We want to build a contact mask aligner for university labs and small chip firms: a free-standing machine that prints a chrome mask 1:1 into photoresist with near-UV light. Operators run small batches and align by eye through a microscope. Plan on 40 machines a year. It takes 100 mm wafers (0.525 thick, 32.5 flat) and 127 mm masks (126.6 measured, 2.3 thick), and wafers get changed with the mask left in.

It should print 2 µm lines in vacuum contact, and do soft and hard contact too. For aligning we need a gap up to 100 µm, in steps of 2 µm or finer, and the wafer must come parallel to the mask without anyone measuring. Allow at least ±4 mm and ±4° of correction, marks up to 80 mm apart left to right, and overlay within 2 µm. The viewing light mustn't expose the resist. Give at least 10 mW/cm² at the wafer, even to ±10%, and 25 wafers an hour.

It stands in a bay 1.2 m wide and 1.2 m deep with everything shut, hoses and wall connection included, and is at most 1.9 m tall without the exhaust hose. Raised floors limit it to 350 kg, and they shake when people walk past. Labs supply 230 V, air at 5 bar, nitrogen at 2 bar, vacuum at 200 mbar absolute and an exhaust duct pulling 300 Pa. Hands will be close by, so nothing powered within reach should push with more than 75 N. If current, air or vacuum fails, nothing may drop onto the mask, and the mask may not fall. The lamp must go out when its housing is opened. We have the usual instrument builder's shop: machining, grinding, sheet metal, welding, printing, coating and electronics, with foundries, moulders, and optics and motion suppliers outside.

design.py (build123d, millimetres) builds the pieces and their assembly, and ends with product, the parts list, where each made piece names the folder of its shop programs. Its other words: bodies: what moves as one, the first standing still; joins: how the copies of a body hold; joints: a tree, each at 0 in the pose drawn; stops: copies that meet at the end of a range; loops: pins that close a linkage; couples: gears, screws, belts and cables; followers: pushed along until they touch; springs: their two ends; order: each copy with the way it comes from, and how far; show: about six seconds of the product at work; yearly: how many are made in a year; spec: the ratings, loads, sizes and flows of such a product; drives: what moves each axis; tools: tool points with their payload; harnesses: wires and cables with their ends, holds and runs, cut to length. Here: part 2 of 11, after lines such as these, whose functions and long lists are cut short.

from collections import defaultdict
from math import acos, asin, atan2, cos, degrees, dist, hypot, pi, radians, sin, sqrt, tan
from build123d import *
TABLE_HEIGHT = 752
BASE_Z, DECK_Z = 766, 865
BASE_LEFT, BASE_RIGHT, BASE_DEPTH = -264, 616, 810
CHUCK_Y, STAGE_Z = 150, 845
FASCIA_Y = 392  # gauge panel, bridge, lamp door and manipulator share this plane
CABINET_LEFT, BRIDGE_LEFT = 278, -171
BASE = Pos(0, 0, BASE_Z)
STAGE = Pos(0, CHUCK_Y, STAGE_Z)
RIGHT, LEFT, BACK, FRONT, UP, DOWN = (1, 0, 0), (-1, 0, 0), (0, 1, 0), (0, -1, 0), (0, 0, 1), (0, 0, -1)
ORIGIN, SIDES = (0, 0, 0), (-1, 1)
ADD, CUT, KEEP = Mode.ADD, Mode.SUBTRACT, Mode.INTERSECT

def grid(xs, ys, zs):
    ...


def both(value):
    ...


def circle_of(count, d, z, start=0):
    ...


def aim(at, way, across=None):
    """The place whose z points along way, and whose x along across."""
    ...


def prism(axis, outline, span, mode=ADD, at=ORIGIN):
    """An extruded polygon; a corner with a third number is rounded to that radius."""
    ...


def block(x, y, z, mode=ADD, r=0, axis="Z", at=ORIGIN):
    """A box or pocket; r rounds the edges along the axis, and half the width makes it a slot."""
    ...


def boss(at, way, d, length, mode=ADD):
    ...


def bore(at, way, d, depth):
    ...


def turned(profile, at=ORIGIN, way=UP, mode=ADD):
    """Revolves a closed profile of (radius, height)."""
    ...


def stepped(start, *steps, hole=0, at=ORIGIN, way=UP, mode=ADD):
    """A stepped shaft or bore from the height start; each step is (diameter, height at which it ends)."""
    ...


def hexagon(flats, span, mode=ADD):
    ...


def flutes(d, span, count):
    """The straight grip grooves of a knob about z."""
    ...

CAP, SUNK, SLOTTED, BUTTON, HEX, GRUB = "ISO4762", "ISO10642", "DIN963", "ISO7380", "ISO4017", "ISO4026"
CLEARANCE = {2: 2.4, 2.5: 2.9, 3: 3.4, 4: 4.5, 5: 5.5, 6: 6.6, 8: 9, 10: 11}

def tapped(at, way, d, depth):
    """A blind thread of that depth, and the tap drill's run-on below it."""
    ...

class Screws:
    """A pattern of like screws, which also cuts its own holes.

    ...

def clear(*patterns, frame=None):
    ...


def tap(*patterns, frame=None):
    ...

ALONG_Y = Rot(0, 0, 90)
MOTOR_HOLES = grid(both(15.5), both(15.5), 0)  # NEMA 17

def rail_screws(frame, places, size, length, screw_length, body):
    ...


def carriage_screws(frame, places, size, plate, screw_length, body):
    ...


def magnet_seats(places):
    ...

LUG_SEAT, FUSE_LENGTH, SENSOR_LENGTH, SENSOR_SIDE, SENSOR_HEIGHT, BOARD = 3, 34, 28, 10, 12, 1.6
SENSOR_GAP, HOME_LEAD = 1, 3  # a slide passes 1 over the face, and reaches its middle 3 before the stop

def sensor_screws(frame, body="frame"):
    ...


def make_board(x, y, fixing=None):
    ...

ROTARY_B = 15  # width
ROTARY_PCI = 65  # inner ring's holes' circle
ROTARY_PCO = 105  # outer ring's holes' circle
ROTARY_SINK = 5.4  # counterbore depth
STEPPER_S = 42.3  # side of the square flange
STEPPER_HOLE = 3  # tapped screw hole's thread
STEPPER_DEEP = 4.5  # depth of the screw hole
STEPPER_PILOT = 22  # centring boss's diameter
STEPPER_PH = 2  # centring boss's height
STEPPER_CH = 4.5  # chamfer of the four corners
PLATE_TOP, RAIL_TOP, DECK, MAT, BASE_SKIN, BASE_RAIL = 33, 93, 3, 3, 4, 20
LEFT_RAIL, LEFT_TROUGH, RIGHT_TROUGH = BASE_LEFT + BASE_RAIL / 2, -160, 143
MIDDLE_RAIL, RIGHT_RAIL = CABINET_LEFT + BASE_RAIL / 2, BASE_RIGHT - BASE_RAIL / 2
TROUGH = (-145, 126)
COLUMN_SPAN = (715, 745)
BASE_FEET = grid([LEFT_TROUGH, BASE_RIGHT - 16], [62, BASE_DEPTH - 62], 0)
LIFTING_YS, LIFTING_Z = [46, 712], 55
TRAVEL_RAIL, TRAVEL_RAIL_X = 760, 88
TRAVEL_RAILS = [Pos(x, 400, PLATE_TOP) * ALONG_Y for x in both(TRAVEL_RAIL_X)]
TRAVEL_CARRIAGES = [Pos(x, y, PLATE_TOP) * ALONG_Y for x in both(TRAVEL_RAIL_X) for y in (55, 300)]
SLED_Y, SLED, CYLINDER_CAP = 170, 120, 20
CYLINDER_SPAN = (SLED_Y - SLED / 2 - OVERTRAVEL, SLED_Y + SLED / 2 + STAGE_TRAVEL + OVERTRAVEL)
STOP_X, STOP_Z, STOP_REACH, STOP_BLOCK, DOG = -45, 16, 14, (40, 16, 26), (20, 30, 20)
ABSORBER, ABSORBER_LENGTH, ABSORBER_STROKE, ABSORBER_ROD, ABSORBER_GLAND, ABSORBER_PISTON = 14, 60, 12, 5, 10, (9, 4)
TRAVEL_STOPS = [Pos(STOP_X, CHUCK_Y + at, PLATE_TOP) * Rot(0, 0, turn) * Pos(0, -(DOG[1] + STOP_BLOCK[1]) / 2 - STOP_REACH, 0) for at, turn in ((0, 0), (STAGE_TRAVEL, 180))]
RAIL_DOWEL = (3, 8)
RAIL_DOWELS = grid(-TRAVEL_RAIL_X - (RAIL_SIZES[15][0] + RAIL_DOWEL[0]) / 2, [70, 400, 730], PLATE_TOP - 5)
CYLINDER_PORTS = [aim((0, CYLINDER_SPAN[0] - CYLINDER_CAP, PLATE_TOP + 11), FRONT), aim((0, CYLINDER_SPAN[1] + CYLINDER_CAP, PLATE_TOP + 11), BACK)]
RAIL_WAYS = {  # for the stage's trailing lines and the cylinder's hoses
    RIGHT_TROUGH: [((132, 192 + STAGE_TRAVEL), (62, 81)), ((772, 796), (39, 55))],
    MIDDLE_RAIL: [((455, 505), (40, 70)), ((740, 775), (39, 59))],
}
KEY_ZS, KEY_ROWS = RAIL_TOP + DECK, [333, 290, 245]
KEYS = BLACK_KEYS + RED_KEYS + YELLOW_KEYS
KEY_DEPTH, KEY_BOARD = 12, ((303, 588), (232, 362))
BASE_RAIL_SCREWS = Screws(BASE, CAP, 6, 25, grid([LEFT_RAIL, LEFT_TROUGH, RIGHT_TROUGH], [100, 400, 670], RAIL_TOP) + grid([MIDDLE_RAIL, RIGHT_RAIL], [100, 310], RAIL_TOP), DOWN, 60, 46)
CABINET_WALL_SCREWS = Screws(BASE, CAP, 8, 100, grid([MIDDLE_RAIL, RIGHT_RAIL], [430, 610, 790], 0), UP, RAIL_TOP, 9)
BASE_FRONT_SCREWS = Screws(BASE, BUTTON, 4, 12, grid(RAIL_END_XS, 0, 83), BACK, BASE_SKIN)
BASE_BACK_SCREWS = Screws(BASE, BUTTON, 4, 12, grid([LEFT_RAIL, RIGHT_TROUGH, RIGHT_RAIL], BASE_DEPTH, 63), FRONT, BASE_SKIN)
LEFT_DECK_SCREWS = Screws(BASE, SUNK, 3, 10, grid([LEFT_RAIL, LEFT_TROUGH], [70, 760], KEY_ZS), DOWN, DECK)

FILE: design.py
MIDDLE_DECK_SCREWS = Screws(BASE, SUNK, 3, 10, grid([RIGHT_TROUGH], [85, 350, 695], KEY_ZS) + grid(MIDDLE_RAIL - 5, [70, 350], KEY_ZS), DOWN, DECK)
KEY_DECK_SCREWS = Screws(BASE, SUNK, 3, 10, grid([MIDDLE_RAIL + 5, RIGHT_RAIL], [70, 350], KEY_ZS), DOWN, DECK)
REAR_DECK_SCREWS = Screws(BASE, SUNK, 3, 10, grid(RIGHT_TROUGH, [760, 790], KEY_ZS), DOWN, DECK)
TRAVEL_RAIL_SCREWS = rail_screws(BASE, TRAVEL_RAILS, 15, TRAVEL_RAIL, 16, "frame")
TRAVEL_CYLINDER_SCREWS = Screws(BASE, CAP, 4, 30, grid(both(9), [CYLINDER_SPAN[0] - 10, CYLINDER_SPAN[1] + 10], PLATE_TOP + 27), DOWN, 27, 4.5)
TRAVEL_STOP_SCREWS = Screws([BASE * place for place in TRAVEL_STOPS], CAP, 4, 30, grid(both(14), 0, STOP_BLOCK[2]), DOWN, STOP_BLOCK[2], 4.5)


def make_base_casting(stock=0):
    bays = [(-236, -175), (-145, -16), (16, 128), (158, 273), (303, 440), (456, 582)]  # cored from below
    with BuildPart() as casting:
        block((BASE_LEFT, BASE_RIGHT), (0, BASE_DEPTH), (-stock, PLATE_TOP + stock))
        for bay in bays:
            block(bay, 140, (-stock, PLATE_TOP - 13), CUT, r=12, at=grid(0, [93 + 156 * k for k in range(5)], 0))
    return casting.part


def make_base_plate():
    with BuildPart() as plate:
        add(make_base_casting())
        tapped(BASE_FEET, UP, 10, 16)
        bore([(x, y, PLATE_TOP) for x, y, _ in RAIL_DOWELS], DOWN, RAIL_DOWEL[0], 8)
        clear(CABINET_WALL_SCREWS)
        tap(BASE_RAIL_SCREWS)
        tap(TRAVEL_RAIL_SCREWS, TRAVEL_CYLINDER_SCREWS, TRAVEL_STOP_SCREWS, frame=BASE)
    return plate.part


def make_base_foot():
    with BuildPart() as foot:
        stepped(TABLE_HEIGHT - BASE_Z, (30, 0), (7.7, 2.5), (10, 13))
    return foot.part


def make_base_rail(x):
    with BuildPart() as rail:
        block(BASE_RAIL, (BASE_SKIN, BASE_DEPTH - BASE_SKIN), (PLATE_TOP, RAIL_TOP), at=(x, 0, 0))
        if x in (LEFT_RAIL, RIGHT_RAIL):
            bore(grid(x - BASE_RAIL / 2, LIFTING_YS, LIFTING_Z), RIGHT, 16, BASE_RAIL)  # M16
        for span, height in RAIL_WAYS.get(x, []):
            block(BASE_RAIL, span, height, CUT, r=4, axis="X", at=(x, 0, 0))
        clear(BASE_RAIL_SCREWS, CABINET_WALL_SCREWS)
        tap(BASE_FRONT_SCREWS, BASE_BACK_SCREWS, LEFT_DECK_SCREWS, MIDDLE_DECK_SCREWS, KEY_DECK_SCREWS, REAR_DECK_SCREWS)
    return rail.part


def make_lifting_boss():  # takes an M24 carrying bar
    with BuildPart() as lug:
        stepped(-18, (16, -3), (13, 0), (64, 12))
        chamfer(lug.edges().group_by(Axis.Z)[-1], 1)
        stepped(3.4, (23, 5), (24, 12), mode=CUT)
    return lug.part


def make_boss_cap():
    with BuildPart() as cap:
        stepped(6.6, (24, 10.5), (22.4, 12), (54, 21))
        chamfer(cap.edges().group_by(Axis.Z)[-1], 1.5)
        block((25, 30), 30, (12, 21), CUT, at=[Rot(0, 0, 45 + 60 * k) for k in range(6)])  # spanner flats
    return cap.part


def make_base_front():
    with BuildPart() as front:
        block((BASE_LEFT, BASE_RIGHT), (0, BASE_SKIN), (PLATE_TOP, RAIL_TOP))
        block(TROUGH, (0, BASE_SKIN), (STAGE_Z - BASE_Z - 1, RAIL_TOP), CUT)
        block((-18, -2), (0, BASE_SKIN), (59, 63), CUT, r=2, axis="Y")  # transport lock
        bore((158, 0, 41), BACK, 6, BASE_SKIN)
        clear(BASE_FRONT_SCREWS)
    return front.part


def make_base_back():
    with BuildPart() as back:
        block((BASE_LEFT, BASE_RIGHT), (BASE_DEPTH - BASE_SKIN, BASE_DEPTH), (PLATE_TOP, RAIL_TOP))
        block((TROUGH[0] + 0.5, TROUGH[1] - 0.5), (BASE_DEPTH - BASE_SKIN, BASE_DEPTH), (RAIL_TOP, RAIL_TOP + 8))
        clear(BASE_BACK_SCREWS)
    return back.part


LEFT_DECK = [(BASE_LEFT, 0), (TROUGH[0], 0), (TROUGH[0], BASE_DEPTH), (BASE_LEFT, BASE_DEPTH)]
KEY_DECK = [(MIDDLE_RAIL, 0), (BASE_RIGHT, 0), (BASE_RIGHT, FASCIA_Y), (MIDDLE_RAIL, FASCIA_Y)]
LEFT_MAT, KEY_MAT = [[(x, y, 15) if y == 0 and x in (BASE_LEFT, BASE_RIGHT) else (x, y) for x, y in deck] for deck in (LEFT_DECK, KEY_DECK)]
# The mats peel off their tape to bare the decks' screws. The middle deck ends before the column, and comes off
# to reach the stage's trailing lines.
MIDDLE_DECK = [(TROUGH[1], 0), (MIDDLE_RAIL, 0), (MIDDLE_RAIL, FASCIA_Y), (CABINET_LEFT, FASCIA_Y), (CABINET_LEFT, COLUMN_SPAN[0]), (TROUGH[1], COLUMN_SPAN[0])]
REAR_DECK = [(TROUGH[1], COLUMN_SPAN[0]), (CABINET_LEFT, COLUMN_SPAN[0]), (CABINET_LEFT, BASE_DEPTH), (TROUGH[1], BASE_DEPTH)]


def make_deck(outline, fixing, keys=None):
    with BuildPart() as deck:
        prism("Z", outline, (RAIL_TOP, KEY_ZS))
        clear(fixing)
        if keys:
            block(14, 14, (-DECK, 0), CUT, at=keys)
    return deck.part


def make_mat(outline, keys=None):
    with BuildPart() as mat:
        prism("Z", outline, (KEY_ZS, KEY_ZS + MAT))
        if keys:
            block(18.6, 18.6, (0, MAT), CUT, r=3, at=keys)
    return mat.part


def make_trough_liner():
    with BuildPart() as liner:
        block((LEFT_TROUGH + BASE_RAIL / 2, RIGHT_TROUGH - BASE_RAIL / 2), (BASE_SKIN, BASE_DEPTH - BASE_SKIN), (PLATE_TOP, PLATE_TOP + 1))
        block(TRAVEL_RAIL + 2, 17, (0, 1), CUT, at=TRAVEL_RAILS)
        block(10, 10, (0, RAIL_DOWEL[1]), CUT, r=2, at=RAIL_DOWELS)
        block(STOP_BLOCK[0] + 2, STOP_BLOCK[1] + 2, (0, 1), CUT, at=TRAVEL_STOPS)
        block(32, (CYLINDER_SPAN[0] - CYLINDER_CAP - 1, CYLINDER_SPAN[1] + CYLINDER_CAP + 1), (PLATE_TOP, PLATE_TOP + 1), CUT)
    return liner.part


def make_key_board():
    with BuildPart() as board:
        add(make_board(*KEY_BOARD))
        with Locations(*[at[:2] for at in KEYS]):  # MX key switch: its spigot and its two pins
            bore(ORIGIN, UP, 4, BOARD)
            bore([(-3.81, 2.54, 0), (2.54, 5.08, 0)], UP, 1.5, BOARD)
    return board.part


def make_deck_key():
    with BuildPart() as key:
        block(18, 18, (0, MAT + 3), r=4)
        chamfer(key.edges().group_by(Axis.Z)[-1], 1.5)
        block(13.9, 13.9, (-12, 0))
        prism("X", [(-7.4, -DECK), (7.4, -DECK), (6.9, -DECK - 3), (-6.9, -DECK - 3)], 5)
    return key.part


def make_reed_switch():
    with BuildPart() as switch:
        block(24, 6, (0, 5))
        block(16, 4.04, (-3, 0))
    return switch.part


def make_travel_cylinder():
    front, rear = CYLINDER_SPAN
    with BuildPart() as barrel:
        block(22, CYLINDER_SPAN, (PLATE_TOP, PLATE_TOP + 21))
        block(26, CYLINDER_SPAN, (PLATE_TOP + 15, PLATE_TOP + 21))
        block((8, 11), CYLINDER_SPAN, (PLATE_TOP + 4, PLATE_TOP + 8), CUT)  # sensor slot
        block(30, CYLINDER_CAP, (PLATE_TOP, PLATE_TOP + 27), at=grid(0, [front - CYLINDER_CAP / 2, rear + CYLINDER_CAP / 2], 0))
        with Locations(*CYLINDER_PORTS):
            bore(ORIGIN, DOWN, 5, 8)
        clear(TRAVEL_CYLINDER_SCREWS)
    return barrel.part


def make_travel_stop():
    width, length, height = STOP_BLOCK
    with BuildPart() as lug:
        block(width, length, (0, height), r=2)
        bore((0, -length / 2, STOP_Z), BACK, ABSORBER, length)  # M14 x 1.5
        clear(TRAVEL_STOP_SCREWS)
    return lug.part


def make_shock_absorber():  # sets where the chuck stands under the microscope or the front lens
    with BuildPart() as absorber:
        stepped(0, (ABSORBER - 2, 3), (ABSORBER, ABSORBER_LENGTH))
        hexagon(10, (ABSORBER_LENGTH, ABSORBER_LENGTH + 6))
        hexagon(17, (STOP_REACH + STOP_BLOCK[1], STOP_REACH + STOP_BLOCK[1] + 5))  # its lock nut
        stepped(0, (ABSORBER_ROD + 0.05, ABSORBER_GLAND), (ABSORBER_PISTON[0] + 0.05, ABSORBER_GLAND + ABSORBER_STROKE + ABSORBER_PISTON[1]), mode=CUT)
    return absorber.part


def make_absorber_rod():
    length = ABSORBER_GLAND + ABSORBER_STROKE
    with BuildPart() as rod:
        stepped(0, (ABSORBER_ROD, length), (ABSORBER_PISTON[0], length + ABSORBER_PISTON[1]))
    return rod.part


STAGE_FLOOR = 20
# The sled floats under the stage: its driver's peg lies in a cross slot of the floor, free by 1.5 sideways and in height
SLED_TOP, SLED_FLOAT, DRIVER, DRIVER_PEG = PLATE_TOP + 28, 1.5, (18, 56, 4), (12, 14)
SLED_SCREWS = Screws(BASE, SUNK, 3, 10, grid(0, [SLED_Y + y for y in (-22, -12, 12, 22)], SLED_TOP + DRIVER[2]), DOWN, DRIVER[2], body="stage")


def make_sled_driver():
    with BuildPart() as driver:
        block(*DRIVER[:2], (0, DRIVER[2]), r=4, at=(0, SLED_Y, SLED_TOP))
        boss((0, SLED_Y, SLED_TOP), UP, DRIVER_PEG[0] - 0.08, DRIVER_PEG[1])
        clear(SLED_SCREWS)
    return driver.part


def make_travel_sled():
    with BuildPart() as sled:
        block(34, SLED, (PLATE_TOP + 11, SLED_TOP), at=(0, SLED_Y, 0))
        block(22.2, SLED, (PLATE_TOP, PLATE_TOP + 21), CUT, at=(0, SLED_Y, 0))
        block(26.1, SLED, (PLATE_TOP + 14.95, PLATE_TOP + 21.05), CUT, at=(0, SLED_Y, 0))
        tap(SLED_SCREWS)
    return sled.part


# ---------------------------------------------------------------- stage housing

STAGE_HALF, STAGE_INSIDE, STAGE_FRONT, STAGE_REAR, FRONT_PLATE, REAR_PLATE = 124, 109, -CHUCK_Y, 200, 8, 10
FLOOR_TOP, SILL, WALL_TOP, FRAME_TOP, MASK_RAIL_TOP = 2, 123, 163, 179, 187
WALL_SPAN = (STAGE_FRONT + FRONT_PLATE, STAGE_REAR)
WALL_X = (STAGE_HALF + STAGE_INSIDE) / 2
ALIGN, TURN = 5, 5  # each way, mm and degrees
HOLDER_LENGTH, HOLDER_WIDTH, TONGUE_WIDTH, TONGUE = 272, 213, 229, 4
MICROMETER_Z, X_SPINDLE_Y, Y_SPINDLE_Y, SPINDLE_TIP = 72, -12, 85, 96
THETA_Y, THETA_Z, THETA_PITCH = -106, 115, 0.5
SIDE_TAB = ((STAGE_INSIDE, STAGE_HALF + 30), (-12, 26), (120, 123))
TAB_FLANGE, TAB_ROOM = ((STAGE_INSIDE, STAGE_INSIDE + 4), SIDE_TAB[1], (SIDE_TAB[2][0], 136)), 0.5  # the tab passes the wall from inside
PORT_XS, PORT_Z = [30 + 14 * k for k in range(6)], 33
PORT_LEANS = [70, 55, 55, 55, 55, 0]
STAGE_PORTS = [aim((x, STAGE_FRONT, PORT_Z), FRONT) * Rot(0, 0, lean) for x, lean in zip(PORT_XS, PORT_LEANS)]
PORT_NIPPLES = [STAGE * aim((PORT_XS[k], WALL_SPAN[0], PORT_Z), BACK) for k in (0, 3, 4, 5)]  # two ports are spare
STAGE_ROCKERS, CONTACT_LAMP = grid([-103, -91], STAGE_FRONT, 72), (90, STAGE_FRONT, 95)
REAR_BAR_Y, CLEAT = 156, (10, 12)
TRAILER_SPAN, TRAILER_Z, TRAILER_TIE = (-10, 34), -14, (166, -3)
HOLDER_STOPS = grid(both(88), REAR_BAR_Y + 16, 183)
# A light sensor in the rear bar tells that the mask holder is home; without it the lift stays down.
HOLDER_SENSOR, HOLDER_SENSOR_BODY = Pos(24, REAR_BAR_Y + 4.5, FRAME_TOP), (40, 8)
SENSOR_WAY, SENSOR_WAY_END = (57, 63), STAGE_REAR - 6  # its lead runs under the bar and down the stage's back
CABLE_CHANNEL, CHANNEL_Z = (-55, -35), -12  # in the floor, under the x slide
# Four ball plungers press the holder's tongues up against the rails, and draw it against its stops
PLUNGER_X, PLUNGER_Y, PLUNGER_DRAW, DETENT = 111, 90, 1.5, (5, 1.5)  # each ball stands on its detent's flank, pressed in by 0.35
PRESSED_BALL = 0.55  # a ball stands 0.9 proud when free, and is drawn as it stands under load
PLUNGERS = grid(both(PLUNGER_X), both(PLUNGER_Y), FRAME_TOP)

TRAVEL_CARRIAGE_SCREWS = carriage_screws(BASE, TRAVEL_CARRIAGES, 15, STAGE_FLOOR, 16, "stage")
TRAILER_SCREWS = Screws(STAGE, SUNK, 3, 10, grid(100, [-2, 26], TRAILER_Z + 3), DOWN, 3, body="stage")
STAGE_WALL_SCREWS = Screws(STAGE, CAP, 5, 16, grid(both(WALL_X), [-130, 48, 182], FLOOR_TOP - STAGE_FLOOR), UP, STAGE_FLOOR, 14, "stage")
STAGE_BACK_SCREWS = Screws(STAGE, CAP, 5, 16, grid(both(60), STAGE_REAR - REAR_PLATE / 2, FLOOR_TOP - STAGE_FLOOR), UP, STAGE_FLOOR, 14, "stage")
DOG_SCREWS = Screws(STAGE, CAP, 5, 16, grid(STOP_X, both(7.5), FLOOR_TOP - STAGE_FLOOR - DOG[2]), UP, DOG[2], 13, "stage")
STAGE_FRONT_SCREWS = Screws(STAGE, CAP, 3, 12, grid([-95, -30, 20, 95], WALL_SPAN[0] + CLEAT[0], 9), FRONT, CLEAT[0], 2, body="stage")
CLEAT_SCREWS = Screws(STAGE, CAP, 3, 16, grid([-70, 50], WALL_SPAN[0] + CLEAT[0] / 2, FLOOR_TOP + CLEAT[1]), DOWN, CLEAT[1], 4, body="stage")
MASK_RAIL_SCREWS = Screws(STAGE, SUNK, 3, 30, grid(both(119.5), [-125, -45, 40, 135], MASK_RAIL_TOP), DOWN, MASK_RAIL_TOP - WALL_TOP, body="stage")
REAR_BAR_SCREWS = Screws(STAGE, SUNK, 3, 30, grid(both(70), STAGE_REAR - REAR_PLATE / 2, MASK_RAIL_TOP), DOWN, MASK_RAIL_TOP - WALL_TOP, body="stage")
HOLDER_SENSOR_SCREWS = Screws(STAGE * HOLDER_SENSOR, CAP, 3, 16, grid([-5, 12], 0, WALL_TOP - FRAME_TOP), UP, FRAME_TOP - WALL_TOP, 4.5, "stage")
CHUCK_VALVE_SCREWS = Screws(STAGE, CAP, 3, 16, grid([-52, -22], WALL_SPAN[0] + 17, 110), FRONT, 17, 4, body="stage")
SIDE_TAB_SCREWS = Screws(STAGE, SUNK, 3, 10, grid(STAGE_INSIDE, [-4, 18], 130), RIGHT, TAB_FLANGE[0][1] - STAGE_INSIDE, body="stage")
CONTACT_LAMP_SCREWS = Screws(STAGE, CAP, 3, 12, grid([75, 105], STAGE_FRONT, CONTACT_LAMP[2]), BACK, FRONT_PLATE, body="stage")

# The slides
X_PLATE_Z, Y_PLATE_Z, SLIDE_PLATE, SLIDE_RAIL = 15, 40, 12, 170
X_PLATE_TOP, Y_PLATE_TOP = X_PLATE_Z + SLIDE_PLATE, Y_PLATE_Z + SLIDE_PLATE
X_RAILS = [Pos(0, y, FLOOR_TOP) for y in both(62)]
X_CARRIAGES = [rail * Pos(x, 0, 0) for rail in X_RAILS for x in both(50)]
Y_RAILS = [Pos(x, 0, X_PLATE_TOP) * ALONG_Y for x in both(75)]
Y_CARRIAGES = [rail * Pos(y, 0, 0) for rail in Y_RAILS for y in both(58)]
CRANK, CRANK_ARM, CRANK_NOSE, CRANK_Z = (-91, Y_SPINDLE_Y + 40, 0), 40, 10, 66
Y_PAD = Pos(CRANK[0] + CRANK_ARM, CRANK[1] + CRANK_NOSE / 2 + 5, 0)
THETA_PAD = Pos(-50, THETA_Y + 18, 0) * Rot(0, 0, -90)
SPRING_Z, PAD_TOP = 82, 90
DRAWER_HALF, DRAWER_SPAN, DRAWER_Z, DRAWER_TOP, DRAWER_TRAVEL = 103, (-162, 178), 137, 147, 200
CHEEK, CHEEK_FRONT, RUNNER_SPAN = 12, -152, (127, 132)
CHEEK_X = DRAWER_HALF - CHEEK / 2
MAGNET, MAGNET_SINK = (5, 3), 0.1  # two pairs keep the drawer home with 11 N
STOP_CATCHES, DRAWER_CATCHES = [[aim((x, DRAWER_SPAN[1], DRAWER_Z + 4), way) for x in both(12)] for way in (BACK, FRONT)]
DRAWER_SENSOR_SEAT = (-40, DRAWER_SPAN[1] - 1, DRAWER_Z - SENSOR_GAP - SENSOR_HEIGHT)  # the drawer reaches its face in the last 1 mm
BEARING_TOP = Y_PLATE_TOP + ROTARY_B

X_RAIL_SCREWS = rail_screws(STAGE, X_RAILS, 12, SLIDE_RAIL, 10, "stage")
X_CARRIAGE_SCREWS = carriage_screws(STAGE, X_CARRIAGES, 12, SLIDE_PLATE, 10, "x slide")
Y_RAIL_SCREWS = rail_screws(STAGE, Y_RAILS, 12, SLIDE_RAIL, 10, "x slide")
Y_CARRIAGE_SCREWS = carriage_screws(STAGE, Y_CARRIAGES, 12, SLIDE_PLATE, 10, "y slide")
X_POST_SCREWS = Screws(STAGE, CAP, 4, 16, grid(SPINDLE_TIP, [X_SPINDLE_Y - 7, X_SPINDLE_Y + 7], X_PLATE_Z + 6), LEFT, 8, body="x slide")
PAD_SCREWS = Screws([STAGE * Y_PAD, STAGE * THETA_PAD], CAP, 4, 30, grid(both(11), 0, PAD_TOP), DOWN, PAD_TOP - Y_PLATE_TOP, 15, "y slide")
CHEEK_SCREWS = Screws(STAGE, CAP, 4, 16, grid(both(CHEEK_X), [-116, -50, 40], Y_PLATE_Z), UP, SLIDE_PLATE, 4.5, "y slide")
FRONT_BAR_SCREWS = Screws(STAGE, SUNK, 3, 16, grid(both(CHEEK_X + 2), CHEEK_FRONT - 6, 130), BACK, 6, body="y slide")
DRAWER_STOP_SCREWS = Screws(STAGE, SUNK, 3, 16, grid(both(CHEEK_X + 2), DRAWER_SPAN[1] + 5, 130), FRONT, 5, body="y slide")


def make_stage_floor():
    (near, far), sled = CABLE_CHANNEL, (0, SLED_Y - CHUCK_Y, FLOOR_TOP - STAGE_FLOOR)
    with BuildPart() as floor:
        block(2 * STAGE_HALF, (WALL_SPAN[0], STAGE_REAR + 3), (FLOOR_TOP - STAGE_FLOOR, FLOOR_TOP))
        block(40, SLED + 8, (0, SLED_FLOAT), CUT, r=4, at=sled)
        block(DRIVER[0] + 4, DRIVER[1] + 4, (0, DRIVER[2] + SLED_FLOAT), CUT, r=4, at=sled)
        block(DRIVER_PEG[0] + 2 * SLED_FLOAT, DRIVER_PEG[0], (0, STAGE_FLOOR), CUT, r=DRIVER_PEG[0] / 2, at=sled)
        clear(TRAVEL_CARRIAGE_SCREWS, STAGE_WALL_SCREWS, STAGE_BACK_SCREWS, frame=STAGE)
        block((16, STAGE_HALF + 5), (TRAILER_SPAN[0] - 1, TRAILER_SPAN[1] + 1), (TRAILER_Z, FLOOR_TOP), CUT, r=4)
        prism("Z", [(-104, near, 4), (60, near, 20), (60, 0), (28, 0), (28, far, 10), (-104, far, 4)], (CHANNEL_Z, FLOOR_TOP), CUT)
        tap(X_RAIL_SCREWS, TRAILER_SCREWS, CLEAT_SCREWS, DOG_SCREWS, frame=STAGE)
        tapped((*CRANK[:2], FLOOR_TOP), DOWN, 8, 14)
    return floor.part


def make_travel_dog():
    with BuildPart() as dog:
        block(*DOG[:2], (-DOG[2], 0), r=2, at=(STOP_X, 0, FLOOR_TOP - STAGE_FLOOR))
        clear(DOG_SCREWS)
    return dog.part


def make_trailing_arm():  # leads the stage's lines under the deck
    with BuildPart() as arm:
        block((90, 178), TRAILER_SPAN, (TRAILER_Z, TRAILER_Z + 3), r=4)
        block(3, 5, (0, 3), CUT, at=grid([TRAILER_TIE[0] + x for x in both(6)], TRAILER_TIE[1], TRAILER_Z))
        clear(TRAILER_SCREWS)
    return arm.part


def make_right_stage_wall():
    through, (front, rear), (under, over) = SIDE_TAB
    with BuildPart() as wall:
        block((STAGE_INSIDE, STAGE_HALF), WALL_SPAN, (FLOOR_TOP, WALL_TOP))
        bore((STAGE_HALF, X_SPINDLE_Y, MICROMETER_Z), LEFT, 16, 15)  # M16 x 1
        block((STAGE_INSIDE, STAGE_HALF), 2 * ALIGN + 12, 12, CUT, r=6, axis="X", at=(0, THETA_Y, THETA_Z))
        block(through, (front - 2, rear + 2), (under - TAB_ROOM, over + TAB_ROOM), CUT, r=2, axis="X")  # round ends
        block(TAB_FLANGE[0], (front - 4, rear + 4), (under - 3, TAB_FLANGE[2][1] + 1), CUT, r=3, axis="X")
        tap(STAGE_WALL_SCREWS, MASK_RAIL_SCREWS, SIDE_TAB_SCREWS)
    return wall.part


def make_left_stage_wall():
    with BuildPart() as wall:
        block((-STAGE_HALF, -STAGE_INSIDE), WALL_SPAN, (FLOOR_TOP, WALL_TOP))
        bore((-STAGE_HALF, Y_SPINDLE_Y, MICROMETER_Z), RIGHT, 16, 15)  # M16 x 1
        bore((-STAGE_INSIDE, X_SPINDLE_Y, X_PLATE_Z + 6), LEFT, 8.4, 10)
        tap(STAGE_WALL_SCREWS, MASK_RAIL_SCREWS)
    return wall.part


def make_stage_back():
    with BuildPart() as wall:
        block(2 * STAGE_INSIDE, (STAGE_REAR - REAR_PLATE, STAGE_REAR), (FLOOR_TOP, WALL_TOP))
        bore((Y_PAD.position.X, STAGE_REAR - REAR_PLATE, SPRING_Z), BACK, Y_COIL[0] + 1, 3)
        block(SENSOR_WAY, (STAGE_REAR - REAR_PLATE, SENSOR_WAY_END), (90, WALL_TOP + 5), CUT, r=3, axis="Y")
        tap(STAGE_BACK_SCREWS, REAR_BAR_SCREWS)
    return wall.part


def make_stage_front():
    plate = (STAGE_FRONT, STAGE_FRONT + FRONT_PLATE)
    with BuildPart() as front:
        prism("Z", [(-STAGE_HALF, plate[1]), (-STAGE_HALF, plate[0], 3), (STAGE_HALF, plate[0], 3), (STAGE_HALF, plate[1])], (0, WALL_TOP))
        block(2 * STAGE_INSIDE, plate, (SILL, WALL_TOP + 5), CUT, r=1.5, axis="Y")
        block((-80, 1), plate, (SILL - 6, SILL + 5), CUT, r=1.5, axis="Y")
        block((-1, 5), plate, (-5, 9), CUT, r=3, axis="Y")  # transport lock
        bore([(-9, STAGE_FRONT, 93), (-74, STAGE_FRONT, 17)], BACK, 5.5, FRONT_PLATE)
        bore(grid(PORT_XS, STAGE_FRONT, PORT_Z), BACK, 5, FRONT_PLATE)  # M5
        block(8, (0, FRONT_PLATE), 11, CUT, r=1.5, axis="Y", at=STAGE_ROCKERS)
        block(15.4, (0, FRONT_PLATE), 18.4, CUT, r=1.5, axis="Y", at=CONTACT_LAMP)
        clear(CONTACT_LAMP_SCREWS)
        tap(STAGE_FRONT_SCREWS, CHUCK_VALVE_SCREWS)
    return front.part


def make_front_cleat():
    with BuildPart() as cleat:
        block(2 * DRAWER_HALF, (0, CLEAT[0]), (0, CLEAT[1]), at=(0, WALL_SPAN[0], FLOOR_TOP))
        clear(STAGE_FRONT_SCREWS, CLEAT_SCREWS)
    return cleat.part


def make_contact_lamp():
    with BuildPart() as lamp:
        block(15, (-2, FRONT_PLATE), 18, r=1.5, axis="Y", at=CONTACT_LAMP)
        block(36, (FRONT_PLATE, FRONT_PLATE + 5.5), 20, at=CONTACT_LAMP)
        tap(CONTACT_LAMP_SCREWS)
    return lamp.part


def make_chuck_valve():
    with BuildPart() as valve:
        block((-58, -16), (WALL_SPAN[0], WALL_SPAN[0] + 17), (104, 132), r=1.5, axis="Y")
        clear(CHUCK_VALVE_SCREWS)
    return valve.part


def make_side_tab():
    (root, tip), (front, rear), plate = SIDE_TAB
    with BuildPart() as tab:
        prism("Z", [(root, front), (tip, front, 6), (tip, rear, 6), (root, rear)], plate)
        block(*TAB_FLANGE)
        clear(SIDE_TAB_SCREWS)
    return tab.part


def make_mask_frame():
    inside = HOLDER_WIDTH / 2 + 0.5
    with BuildPart() as frame:
        block(2 * STAGE_HALF, (STAGE_FRONT, STAGE_REAR), (WALL_TOP, FRAME_TOP), r=3)
        block(2 * inside, (STAGE_FRONT - 10, REAR_BAR_Y), (WALL_TOP, FRAME_TOP), CUT, r=6)
        bore(grid(both(114), STAGE_FRONT, 172), BACK, 2.5, 8)
        bore(PLUNGERS, DOWN, 5, FRAME_TOP - WALL_TOP)  # M5
        block(SENSOR_WAY, (SENSOR_WAY_END - 16, STAGE_REAR + 5), (WALL_TOP, FRAME_TOP), CUT, r=3)
        clear(MASK_RAIL_SCREWS, REAR_BAR_SCREWS, HOLDER_SENSOR_SCREWS, frame=STAGE)
    return frame.part


def make_ball_plunger():
    ball, length = 3, 12
    with BuildPart() as plunger:
        boss(ORIGIN, DOWN, 5, length)
        with Locations((0, 0, PRESSED_BALL - ball / 2)):
            Sphere(ball / 2)
        hexagon(2.5, (-length, 2.5 - length), CUT)
    return plunger.part


def make_mask_rail(side):
    inside, groove = HOLDER_WIDTH / 2 + 0.5, TONGUE_WIDTH / 2 + 0.2
    plan = [(inside + 6, STAGE_FRONT), (STAGE_HALF, STAGE_FRONT), (STAGE_HALF, REAR_BAR_Y), (inside, REAR_BAR_Y), (inside, STAGE_FRONT + 12)]
    with BuildPart() as rail:
        prism("Z", [(side * x, y) for x, y in plan], (FRAME_TOP, MASK_RAIL_TOP))
        block(2 * groove, (STAGE_FRONT, REAR_BAR_Y), (FRAME_TOP, FRAME_TOP + TONGUE + 0.2), CUT)
        clear(MASK_RAIL_SCREWS)
    return rail.part


def make_rear_bar():
    with BuildPart() as bar:
        block(2 * STAGE_HALF, (REAR_BAR_Y, STAGE_REAR), (FRAME_TOP, MASK_RAIL_TOP), r=3)
        block((1, 72), (REAR_BAR_Y - 5, REAR_BAR_Y + 9), (FRAME_TOP, MASK_RAIL_TOP), CUT, r=3)
        block(SENSOR_WAY, (REAR_BAR_Y, SENSOR_WAY_END), (FRAME_TOP, MASK_RAIL_TOP - 2), CUT, r=3)
        bore([(x, y + 2, z) for x, y, z in HOLDER_STOPS], FRONT, 4, 18)  # the pins are pressed in to a gauge, clear of the floor
        clear(REAR_BAR_SCREWS)
    return bar.part


def make_holder_sensor():
    length, side = HOLDER_SENSOR_BODY
    with BuildPart() as sensor:
        block(length, side, (0, side))
        boss((5 - length / 2, -side / 2, side / 2), FRONT, 5, 0.5)  # lens
        tap(HOLDER_SENSOR_SCREWS)
    return sensor.part


# ---------------------------------------------------------------- alignment slides

MICROMETERS = [aim((STAGE_HALF, X_SPINDLE_Y, MICROMETER_Z), RIGHT), aim((-STAGE_HALF, Y_SPINDLE_Y, MICROMETER_Z), LEFT)]
# The thimble's hollow screw is the coarse drive. The spindle runs in it on a fine drive of its own, turned by the small knob.
COARSE_SCREW, COARSE_PITCH, FINE_SPINDLE, FINE_FEED, FINE_TURNS = 12, 1, 8, 0.05, 5
THIMBLE_END, FINE_THREAD, FINE_GRIP = 72, (50, 70), (73, 92)


def make_micrometer_sleeve():
    with BuildPart() as sleeve:
        stepped(-15, (16, 0), (22, 38), hole=COARSE_SCREW)
        turned([(10.8, 0), (11.1, 0), (11.1, 0.3), (10.8, 0.3)], grid(0, 0, [12, 17, 22]), mode=CUT)
    return sleeve.part


def make_micrometer_thimble():
    inside, screw = FINE_SPINDLE / 2, COARSE_SCREW / 2
    with BuildPart() as thimble:
        turned([(inside, -8), (screw, -8), (screw, 45), (11.1, 45), (11.1, 25), (11.8, 25), (13.5, 34), (13.5, 58), (15.5, 59), (15.5, 70), (14, THIMBLE_END), (inside, THIMBLE_END)])
        flutes(31, (59, 70), 40)
        prism("Y", [(11.6, 25), (12, 25), (13.2, 31), (12.7, 31)], 0.3, CUT, [Rot(0, 0, 18 * k) for k in range(20)])
    return thimble.part


def make_micrometer_spindle():
    with BuildPart() as spindle:
        stepped(SPINDLE_TIP - STAGE_HALF, (FINE_SPINDLE - 0.04, FINE_THREAD[0]), (FINE_SPINDLE, FINE_THREAD[1]), (FINE_SPINDLE - 0.04, FINE_GRIP[0]), (12, FINE_GRIP[1]))
        flutes(12, (FINE_GRIP[0] + 3, FINE_GRIP[1]), 20)
    return spindle.part


X_PLATE_HALF = SPINDLE_TIP - 8
X_SPRING = (-STAGE_INSIDE - 10, -X_PLATE_HALF)
X_SPRING_SEAT, X_GUIDE = STAGE * aim((X_SPRING[0], X_SPINDLE_Y, X_PLATE_Z + 6), RIGHT), (X_SPRING[1], X_SPINDLE_Y, X_PLATE_Z + 6)
GUIDE, GUIDE_LENGTH = 5, 40  # the pins that keep the springs from buckling


def make_x_plate():
    with BuildPart() as plate:
        block(2 * X_PLATE_HALF, 176, (X_PLATE_Z, X_PLATE_TOP), r=4)
        bore((0, 0, X_PLATE_Z), UP, 70, SLIDE_PLATE)
        bore(X_GUIDE, RIGHT, GUIDE, GUIDE_LENGTH / 2)
        clear(X_CARRIAGE_SCREWS, frame=STAGE)
        tap(Y_RAIL_SCREWS, X_POST_SCREWS, frame=STAGE)
    return plate.part


X_POST = 24


def make_x_post():
    with BuildPart() as post:
        block((X_PLATE_HALF, SPINDLE_TIP), X_POST, (X_PLATE_Z, MICROMETER_Z + 8), at=(0, X_SPINDLE_Y, 0))
        clear(X_POST_SCREWS)
    return post.part

def make_y_plate():
    with BuildPart() as plate:
        prism("Z", [(-DRAWER_HALF, -134), (DRAWER_HALF, -134), (DRAWER_HALF, 145), (-70, 145), (-70, 105, 6), (-DRAWER_HALF, 105)], (Y_PLATE_Z, Y_PLATE_TOP))
        bore((0, 0, Y_PLATE_Z), UP, 92, SLIDE_PLATE)
        block((X_PLATE_HALF - 4, DRAWER_HALF + 5), X_POST + 2 * ALIGN, (Y_PLATE_Z, Y_PLATE_TOP), CUT, r=3, at=(0, X_SPINDLE_Y, 0))  # ends the travel
        block((-80, -20), (-150, -110), (Y_PLATE_Z, Y_PLATE_TOP), CUT, r=6)  # way for the lines
        clear(Y_CARRIAGE_SCREWS, CHEEK_SCREWS, frame=STAGE)
        tap(PAD_SCREWS, BEARING_SCREWS, DISTRIBUTOR_SCREWS, frame=STAGE)
    return plate.part


def make_spring_pad():
    with BuildPart() as lug:
        block(32, 10, (Y_PLATE_TOP, PAD_TOP))
        bore((0, 5, SPRING_Z), FRONT, Y_COIL[0] + 1, 3)
        bore((0, 5, SPRING_Z), FRONT, GUIDE, 10)
        clear(PAD_SCREWS)
    return lug.part


# The y spring presses the slide on the crank with 50 to 67 N, so its 9.7 kg stay seated up to 5 m/s2: twice what the cylinder can give.
Y_COIL, X_COIL, THETA_COIL = (9, 6.6), (8, 6), (7.7, 5.5)
Y_SPRING = STAGE_REAR - REAR_PLATE + 1 - Y_PAD.position.Y
THETA_SPRING, PAD_SEAT = 43, aim((0, 2, SPRING_Z), BACK)
SPRING_GUIDES = [aim(X_GUIDE, LEFT) * Pos(0, 0, -GUIDE_LENGTH / 2), *[pad * PAD_SEAT * Pos(0, 0, -7) for pad in (Y_PAD, THETA_PAD)]]


CRANK_BACK = 1.5  # the y arm stands back from its nose, so that the spring pad passes it at full swing
CRANK_SCREW = Screws(STAGE * Pos(*CRANK), BUTTON, 5, 8, (0, 0, CRANK_Z + 12.1), DOWN, 0, body="stage")


def make_crank_post():
    with BuildPart() as post:
        stepped(FLOOR_TOP - 11, (8, FLOOR_TOP - 2), (6, FLOOR_TOP), (16, CRANK_Z), (7.96, CRANK_Z + 12.1))
        tap(CRANK_SCREW)
    return post.part


def make_bell_crank():
    with BuildPart() as crank:
        prism("Z", [(-3, -CRANK_ARM), (3, -CRANK_ARM), (6, -6, 4), (CRANK_ARM, -3), (CRANK_ARM, CRANK_BACK), (-3, CRANK_BACK)], (CRANK_Z, CRANK_Z + 12))
        boss([(0, -CRANK_ARM, CRANK_Z), (CRANK_ARM, 0, CRANK_Z)], UP, CRANK_NOSE, 12)
        boss((0, 0, CRANK_Z), UP, 16, 12)
        bore((0, 0, CRANK_Z), UP, 8, 12)
    return crank.part


def make_cheek(side):
    """Carries the drawer; the right one is also the nut of the rotation spindle."""
    span = (side * (DRAWER_HALF - CHEEK), side * DRAWER_HALF)
    outline = [(-126, Y_PLATE_TOP), (60, Y_PLATE_TOP), (60, 92, 8), (DRAWER_SPAN[1], 112), (DRAWER_SPAN[1], DRAWER_Z), (CHEEK_FRONT, DRAWER_Z), (CHEEK_FRONT, SILL + 1), (-126, SILL + 1, 3)]
    with BuildPart() as cheek:
        prism("X", outline, span)
        block((span[0], span[0] + side * 4), (CHEEK_FRONT, DRAWER_SPAN[1]), RUNNER_SPAN, CUT)
        if side > 0:
            block(span, X_POST + 2 * ALIGN + 4, (Y_PLATE_Z, MICROMETER_Z + 14), CUT, r=5, axis="X", at=(0, X_SPINDLE_Y, 0))
            bore((span[0], THETA_Y, THETA_Z), RIGHT, 6, CHEEK)  # M6 x 0.5
        tap(CHEEK_SCREWS, FRONT_BAR_SCREWS, DRAWER_STOP_SCREWS)
    return cheek.part


def make_front_bar():
    with BuildPart() as bar:
        block(2 * DRAWER_HALF + 1, (CHEEK_FRONT - 6, CHEEK_FRONT), (SILL + 1, DRAWER_Z - 0.5))
        block((-78, 2), (CHEEK_FRONT - 6, CHEEK_FRONT), (SILL - 3, DRAWER_Z - 3.5), CUT, r=1.5, axis="Y")
        clear(FRONT_BAR_SCREWS)
    return bar.part


def make_drawer_stop():
    (x, y, seat), face, foot = DRAWER_SENSOR_SEAT, DRAWER_SPAN[1], SILL - 6
    with BuildPart() as bar:
        block(2 * DRAWER_HALF + 1, (face, face + 5), (foot, DRAWER_TOP - 2))
        block((x - 32, x + 18), (face, face + 5), (seat, DRAWER_TOP + 5), CUT, r=3, axis="Y")
        block((x - 16, x + 16), (y - SENSOR_SIDE / 2, face), (foot, seat))
        magnet_seats(STOP_CATCHES)
        clear(DRAWER_STOP_SCREWS)
        tap(DRAWER_SENSOR_SCREWS, frame=STAGE)
    return bar.part


# ---------------------------------------------------------------- rotation, lift and levelling head

LIFT, LIFT_PITCH, LIFT_MOTOR_Z = 10, 0.5, 39  # the lift could carry the bare chuck 0.6 past the mask's face
RAM, RAM_FOOT, HEAD_Z, HEAD_TOP, HEAD = 25, 43, 98, 123.5, 84
LIFT_NUT, NUT_PITCH, NUT_COLLAR = (14, 14), 1, (18, 2)  # the nut is screwed into the ram up to its collar, M14 x 1
# Ram and sleeve are hardened, and ground as a pair to squeeze the balls between them by 0.005: the guide has no play.
# The cage rests on the step in the sleeve, and rolls up by half the lift.
CAGE_BALL, CAGE_Z, CAGE_LENGTH, CAGE_END, CAGE_ROWS = 3, RAM_FOOT - 1, 55, 7.5, 6
SLEEVE_BORE, SLEEVE_SPIGOT, SLEEVE_NECK = RAM + 2 * CAGE_BALL, 54.96, 37
PRESS_16 = 15.96  # seat of a pressed-in bearing of 16
THETA_ARM = (BEARING_TOP + 10, BEARING_TOP + 20)
THETA_POCKET = (11, 8)  # a slot, as the arm swings sideways round the spring and its guide
LIFT_SENSOR_SEAT = (0, -49, HEAD_Z - SENSOR_GAP - SENSOR_HEIGHT)
# A plunger holds one side of a wide hole in the ram against an upright post: 0.6 N m against the lead screw's 0.04.
RAM_POST, RAM_POST_LENGTH, RAM_POST_THREAD, POST_TURN, POST_RADIUS, POST_GRIP_Z = 8, 30, 9, Rot(0, 0, 160), 33, 102.5
POST_SEAT = POST_TURN * Pos(POST_RADIUS, 0, THETA_ARM[1])
POST_GRIP = POST_TURN * aim((POST_RADIUS, RAM_POST / 2 + PRESSED_BALL, POST_GRIP_Z), FRONT)
GRIP_FLAT, GRIP_CORNER = ((POST_RADIUS - 5.5, 45), (19, 40)), 2.5  # the plunger's hole starts square on this flat
# The levelling plate lies with three radial V grooves on the round ends of three sprung pins. The mask pushes it down
# and tilts it with 10 N; the brakes then lock the pins, which is the zero of the gap. The pivot only keeps it from lifting off.
LEVEL_Z, LEVEL_TOP, PIVOT_Z, PIVOT_HEIGHT, PIVOT_STEM = 127, 134, 130, 8, 7.8
HEAD_FLOAT = PIVOT_Z - PIVOT_HEIGHT / 2 - HEAD_TOP
LEVEL_PIN, VEE_DEPTH, VEE_START = 7.96, 3.5, 25
PIN_NOSE_Z = LEVEL_Z + VEE_DEPTH - LEVEL_PIN / sqrt(2)
PIN_RADIUS, LEVEL_SPRING = 33, 11
LEVEL_PINS, PIN_TURNS = circle_of(3, 2 * PIN_RADIUS, HEAD_Z + 2, 90), [Rot(0, 0, 90 + 120 * k) for k in range(3)]
# Each brake's piston presses its pin from the side with 100 N at 5 bar. The three hold 90 N; hard contact asks 39 N at 0.05 bar,
# and 55 N when the relief valve opens. Lengths count from the pin.
BRAKE_BARREL, BRAKE_BORE, BRAKE_STEM, BRAKE_CORD, BRAKE_FLATS, BRAKE_Z = 19, 16, 4, 1.5, 18, HEAD_TOP - 9.5
BRAKES = [turn * aim((PIN_RADIUS, 4, BRAKE_Z), BACK) for turn in PIN_TURNS]
BRAKE_SHOULDER, BRAKE_FLOOR, BRAKE_SEAL, BRAKE_MOUTH, BRAKE_END = 12, 14, 17, 24.5, 26
# Two pointed pins find the chuck from 10 degrees off and turn it square; six pairs of magnets then clamp it flat with 33 N,
# so that it follows the head without play.
DRIVE_PINS, DRIVE_HOLE, DRIVE_MOUTH, DRIVE_POINT, DRIVE_SHANK = grid(both(13), 0, LEVEL_TOP), (4.2, 13), 5, 2.7, 6
HEAD_CATCHES, CHUCK_CATCHES = [[aim(at, way) for at in circle_of(6, 68, z)] for z, way in ((LEVEL_TOP, DOWN), (DRAWER_Z, UP))]

BEARING_SCREWS = Screws(STAGE, CAP, 5, 16, circle_of(8, ROTARY_PCO, BEARING_TOP), DOWN, ROTARY_B, ROTARY_SINK, "y slide")
SLEEVE_SCREWS = Screws(STAGE, CAP, 5, 30, circle_of(4, ROTARY_PCI, THETA_ARM[1], 45), DOWN, 20, body="rotary table")
LIFT_MOTOR_SCREWS = Screws(STAGE, CAP, 3, 16, grid(both(15.5), both(15.5), THETA_ARM[0]), DOWN, THETA_ARM[0] - LIFT_MOTOR_Z, 25.5, "rotary table")
LIFT_SENSOR, DRAWER_SENSOR = STAGE * aim(LIFT_SENSOR_SEAT, UP, FRONT), STAGE * aim(DRAWER_SENSOR_SEAT, UP, LEFT)
LIFT_SENSOR_SCREWS, DRAWER_SENSOR_SCREWS = sensor_screws(LIFT_SENSOR, "rotary table"), sensor_screws(DRAWER_SENSOR, "y slide")
DISTRIBUTOR, DISTRIBUTOR_PORTS = STAGE * Pos(0, 100, Y_PLATE_TOP), [aim((-9, -6, 6), FRONT), *[aim(at, UP) for at in grid([-9, 0, 9], 0, 12)]]
DISTRIBUTOR_SCREWS = Screws(DISTRIBUTOR, CAP, 3, 16, grid(both(18), 0, 12), DOWN, 12, body="y slide")
PIVOT_SCREW = Screws(STAGE, BUTTON, 5, 8, (0, 0, PIVOT_Z + PIVOT_HEIGHT / 2), DOWN, 0, body="lift")


def make_ram_sleeve(track=SLEEVE_BORE):
    with BuildPart() as sleeve:
        stepped(LIFT_MOTOR_Z, (SLEEVE_SPIGOT, BEARING_TOP), (78, THETA_ARM[0]), (SLEEVE_NECK - 0.1, HEAD_Z), hole=STEPPER_PILOT + 0.03)  # centres the motor
        stepped(CAGE_Z, (track, HEAD_Z), mode=CUT)
        stepped(0, (6.5, LIFT_MOTOR_SCREWS.sink), (CLEARANCE[3], LIFT_MOTOR_SCREWS.grip), at=LIFT_MOTOR_SCREWS.places, way=DOWN, mode=CUT)
        clear(SLEEVE_SCREWS)
    return sleeve.part


def make_ball_cage():
    inner, outer, half = RAM / 2, SLEEVE_BORE / 2, CAGE_BALL / 2
    rows = [CAGE_END + (CAGE_LENGTH - 2 * CAGE_END) * row / (CAGE_ROWS - 1) for row in range(CAGE_ROWS)]
    with BuildPart() as cage:
        stepped(0, (SLEEVE_BORE - 1, CAGE_LENGTH), hole=RAM + 1)
        turned([(inner, 0), (inner + half, -half), (outer, 0), (inner + half, half)], grid(0, 0, rows))
    return cage.part


def make_ram_post():
    """Its head ends the lift."""
    with BuildPart() as post:
        stepped(-RAM_POST_THREAD, (6, 0), (RAM_POST, RAM_POST_LENGTH), (13, RAM_POST_LENGTH + 5.5))
        hexagon(4, (RAM_POST_LENGTH + 2, RAM_POST_LENGTH + 5.5), CUT)
    return post.part


def make_lift_motor():
    with BuildPart() as motor:
        block(STEPPER_S, STEPPER_S, (-34, 0))
        chamfer(motor.edges().filter_by(Axis.Z), STEPPER_CH)
        boss(ORIGIN, UP, STEPPER_PILOT, STEPPER_PH)
        bore((0, 0, STEPPER_PH), DOWN, 8.1, 22)
        bore(MOTOR_HOLES, DOWN, STEPPER_HOLE, STEPPER_DEEP)
    return motor.part


def make_theta_arm():
    with BuildPart() as arm:
        boss((0, 0, THETA_ARM[0]), UP, 78, 10)
        block(20, (THETA_Y - 10, 0), THETA_ARM, r=6)
        bore((0, 0, THETA_ARM[0]), UP, SLEEVE_NECK, 10)
        bore((0, THETA_Y, THETA_ARM[0]), UP, 10, 10)
        block(SENSOR_SIDE + 1, SENSOR_LENGTH + 4, (0, SENSOR_HEIGHT), CUT, r=2, at=LIFT_SENSOR_SEAT)
        bore(tuple(POST_SEAT.position), DOWN, 6, 10)  # M6
        block((0, 5), *THETA_POCKET, CUT, r=THETA_POCKET[1] / 2, axis="X", at=(-10, THETA_PAD.position.Y, SPRING_Z))
        clear(SLEEVE_SCREWS)
        tap(LIFT_SENSOR_SCREWS, frame=STAGE)
    return arm.part


THETA_AXIS, THETA_KNOB, THETA_SEAT = STAGE * aim((0, THETA_Y, THETA_Z), RIGHT), (139, 157), 5
THETA_STROKE = round(THETA_Y * sin(radians(-TURN)), 1)
THETA_STOPS = (DRAWER_HALF - CHEEK - THETA_STROKE, DRAWER_HALF + THETA_STROKE)  # the clip and the collar
THETA_KNOB_SCREW = Screws(THETA_AXIS, GRUB, 4, 10, (THETA_SEAT / 2 + 10, 0, THETA_KNOB[0] + 7), LEFT, 0, body="theta knob")


def make_theta_spindle():
    with BuildPart() as spindle:
        clip, collar = THETA_STOPS
        stepped(5, (5, clip - 0.8), (4, clip), (5, clip + 2), (6, collar - 1), (5, collar), (8, collar + 3), (6.5, THETA_KNOB[0]), (THETA_SEAT - 0.02, THETA_KNOB[1] - 5))
    return spindle.part


def make_e_clip():
    with BuildPart() as clip:
        stepped(0, (9, 0.7), hole=4)
        block((0, 5), 3.34, (0, 0.7), CUT)
    return clip.part


def make_knob(d, span, hole, fixing, floor=4):
    with BuildPart() as knob:
        boss((0, 0, span[0]), UP, d, span[1] - span[0])
        chamfer(knob.edges().filter_by(GeomType.CIRCLE), 1.5)
        bore((0, 0, span[0]), UP, hole, span[1] - span[0] - floor)
        bore((0, 0, fixing.places[0][2]), RIGHT, fixing.d, d)
    return knob.part


def make_ram():
    stop_z = RAM_POST_LENGTH - LIFT
    with BuildPart() as ram:
        stepped(RAM_FOOT, (RAM, HEAD_Z - 2), (RAM - 0.6, HEAD_Z), (HEAD, HEAD_TOP), (PIVOT_STEM, PIVOT_Z + PIVOT_HEIGHT / 2))
        chamfer(ram.edges().group_by(Axis.Z)[0], 0.5)
        stepped(RAM_FOOT, (NUT_COLLAR[0] + 0.5, RAM_FOOT + NUT_COLLAR[1]), (LIFT_NUT[0], RAM_FOOT + LIFT_NUT[1] + 2), (LIFT_NUT[0] - NUT_PITCH, RAM_FOOT + 35), mode=CUT)
        bore(LEVEL_PINS, UP, 8, HEAD_TOP - HEAD_Z)
        with Locations(POST_SEAT):
            bore((0, 1, 0), UP, RAM_POST + 2, stop_z)
            stepped(stop_z, (14, HEAD_TOP - THETA_ARM[1]), mode=CUT)
        with Locations(POST_GRIP):
            bore((0, 0, RAM_POST / 2), DOWN, 5, HEAD / 2)  # M5
        block(*GRIP_FLAT, (HEAD_Z, HEAD_TOP), CUT, r=GRIP_CORNER, at=POST_TURN)
        with Locations(*BRAKES):
            stepped(-4, (7.25, 0), (8, 12), mode=CUT)  # M8 x 0.75
        block((PIN_RADIUS - BRAKE_BARREL / 2 - 1, HEAD), (16, HEAD), (BRAKE_Z - BRAKE_BARREL / 2 - 1, HEAD_TOP), CUT, r=2, at=PIN_TURNS)
        tap(PIVOT_SCREW)
    return ram.part


def make_lift_nut():
    (d, length), (collar, shoulder) = LIFT_NUT, NUT_COLLAR
    with BuildPart() as nut:
        stepped(0.2, (collar, shoulder), (d - 1.5, shoulder + 1.5), (d, length), hole=8.1)
        block(collar, 2, (0, 1.2), CUT)  # for a slotted key
    return nut.part


def make_level_pin():
    r, nose = LEVEL_PIN / 2, PIN_NOSE_Z - LEVEL_PINS[0][2]
    with BuildPart() as pin:
        with BuildSketch(Plane.XZ):
            with BuildLine():
                crown = CenterArc((0, nose), r, 0, 70)
                Polyline(crown @ 1, (0, (crown @ 1).Y), (0, LEVEL_SPRING), (r, LEVEL_SPRING), crown @ 0)
            make_face()
        revolve(axis=Axis.Z)
    return pin.part


def make_pin_brake():
    with BuildPart() as barrel:
        boss((0, 0, BRAKE_SHOULDER), UP, BRAKE_BARREL, BRAKE_MOUTH - BRAKE_SHOULDER)
        chamfer(barrel.edges().group_by(Axis.Z)[0], 1)
        stepped(2, (8, BRAKE_SHOULDER - 1.5), (6.8, BRAKE_SHOULDER))  # M8 x 0.75 and its relief
        stepped(2, (BRAKE_STEM, BRAKE_FLOOR), (BRAKE_BORE, BRAKE_MOUTH), mode=CUT)
        block((BRAKE_FLATS / 2, BRAKE_BARREL), BRAKE_BARREL, (BRAKE_MOUTH - 5, BRAKE_MOUTH), CUT, at=[Rot(0, 0, 0), Rot(0, 0, 180)])  # spanner flats
    return barrel.part


def make_brake_piston():
    head, groove = BRAKE_BORE - 0.08, BRAKE_BORE - 2.5
    with BuildPart() as piston:
        stepped(0, (BRAKE_STEM - 0.06, BRAKE_SEAL - 2.2), (head, BRAKE_SEAL - 1), (groove, BRAKE_SEAL + 1), (head, BRAKE_SEAL + 2.2))
    return piston.part


def make_brake_cap():
    with BuildPart() as cap:
        stepped(BRAKE_MOUTH - 4.5, (BRAKE_BORE + 0.04, BRAKE_MOUTH), (BRAKE_BARREL - 1, BRAKE_END), hole=3)  # M3
        chamfer(cap.edges().group_by(Axis.Z)[0].sort_by(SortBy.RADIUS)[-1], 0.3)
    return cap.part


def make_brake_distributor():
    with BuildPart() as distributor:
        block(44, 12, (0, 12), r=2)
        with Locations(*DISTRIBUTOR_PORTS):
            bore(ORIGIN, DOWN, 3, 7)
        bore((-9, 0, 6), RIGHT, 1.8, 18)
        clear(DISTRIBUTOR_SCREWS)
    return distributor.part


def make_pivot_ball():
    with BuildPart() as ball:
        Sphere(6.5)
        block(14, 14, PIVOT_HEIGHT, KEEP)
        bore((0, 0, -PIVOT_HEIGHT / 2), UP, 8, PIVOT_HEIGHT)
    return ball.part


def make_pivot_ring():
    with BuildPart() as ring:
        Cylinder(8, 5)
        Sphere(6.53, mode=CUT)
    return ring.part


def make_levelling_plate(grooved=True):
    with BuildPart() as plate:
        stepped(LEVEL_Z, (HEAD, LEVEL_TOP), hole=14)
        bore((0, 0, PIVOT_Z + 2.5), DOWN, PRESS_16, 7)
        bore(DRIVE_PINS, DOWN, 4.05, DRIVE_SHANK)  # the pins are bonded in, down on these floors
        magnet_seats(HEAD_CATCHES)
        bore(circle_of(3, 2 * VEE_START, LEVEL_Z, 90), UP, 8, LEVEL_TOP - LEVEL_Z)  # the grooves run out in these
        if grooved:
            prism("X", [(-VEE_DEPTH, LEVEL_Z), (VEE_DEPTH, LEVEL_Z), (0, LEVEL_Z + VEE_DEPTH)], (VEE_START, HEAD), CUT, PIN_TURNS)
    return plate.part
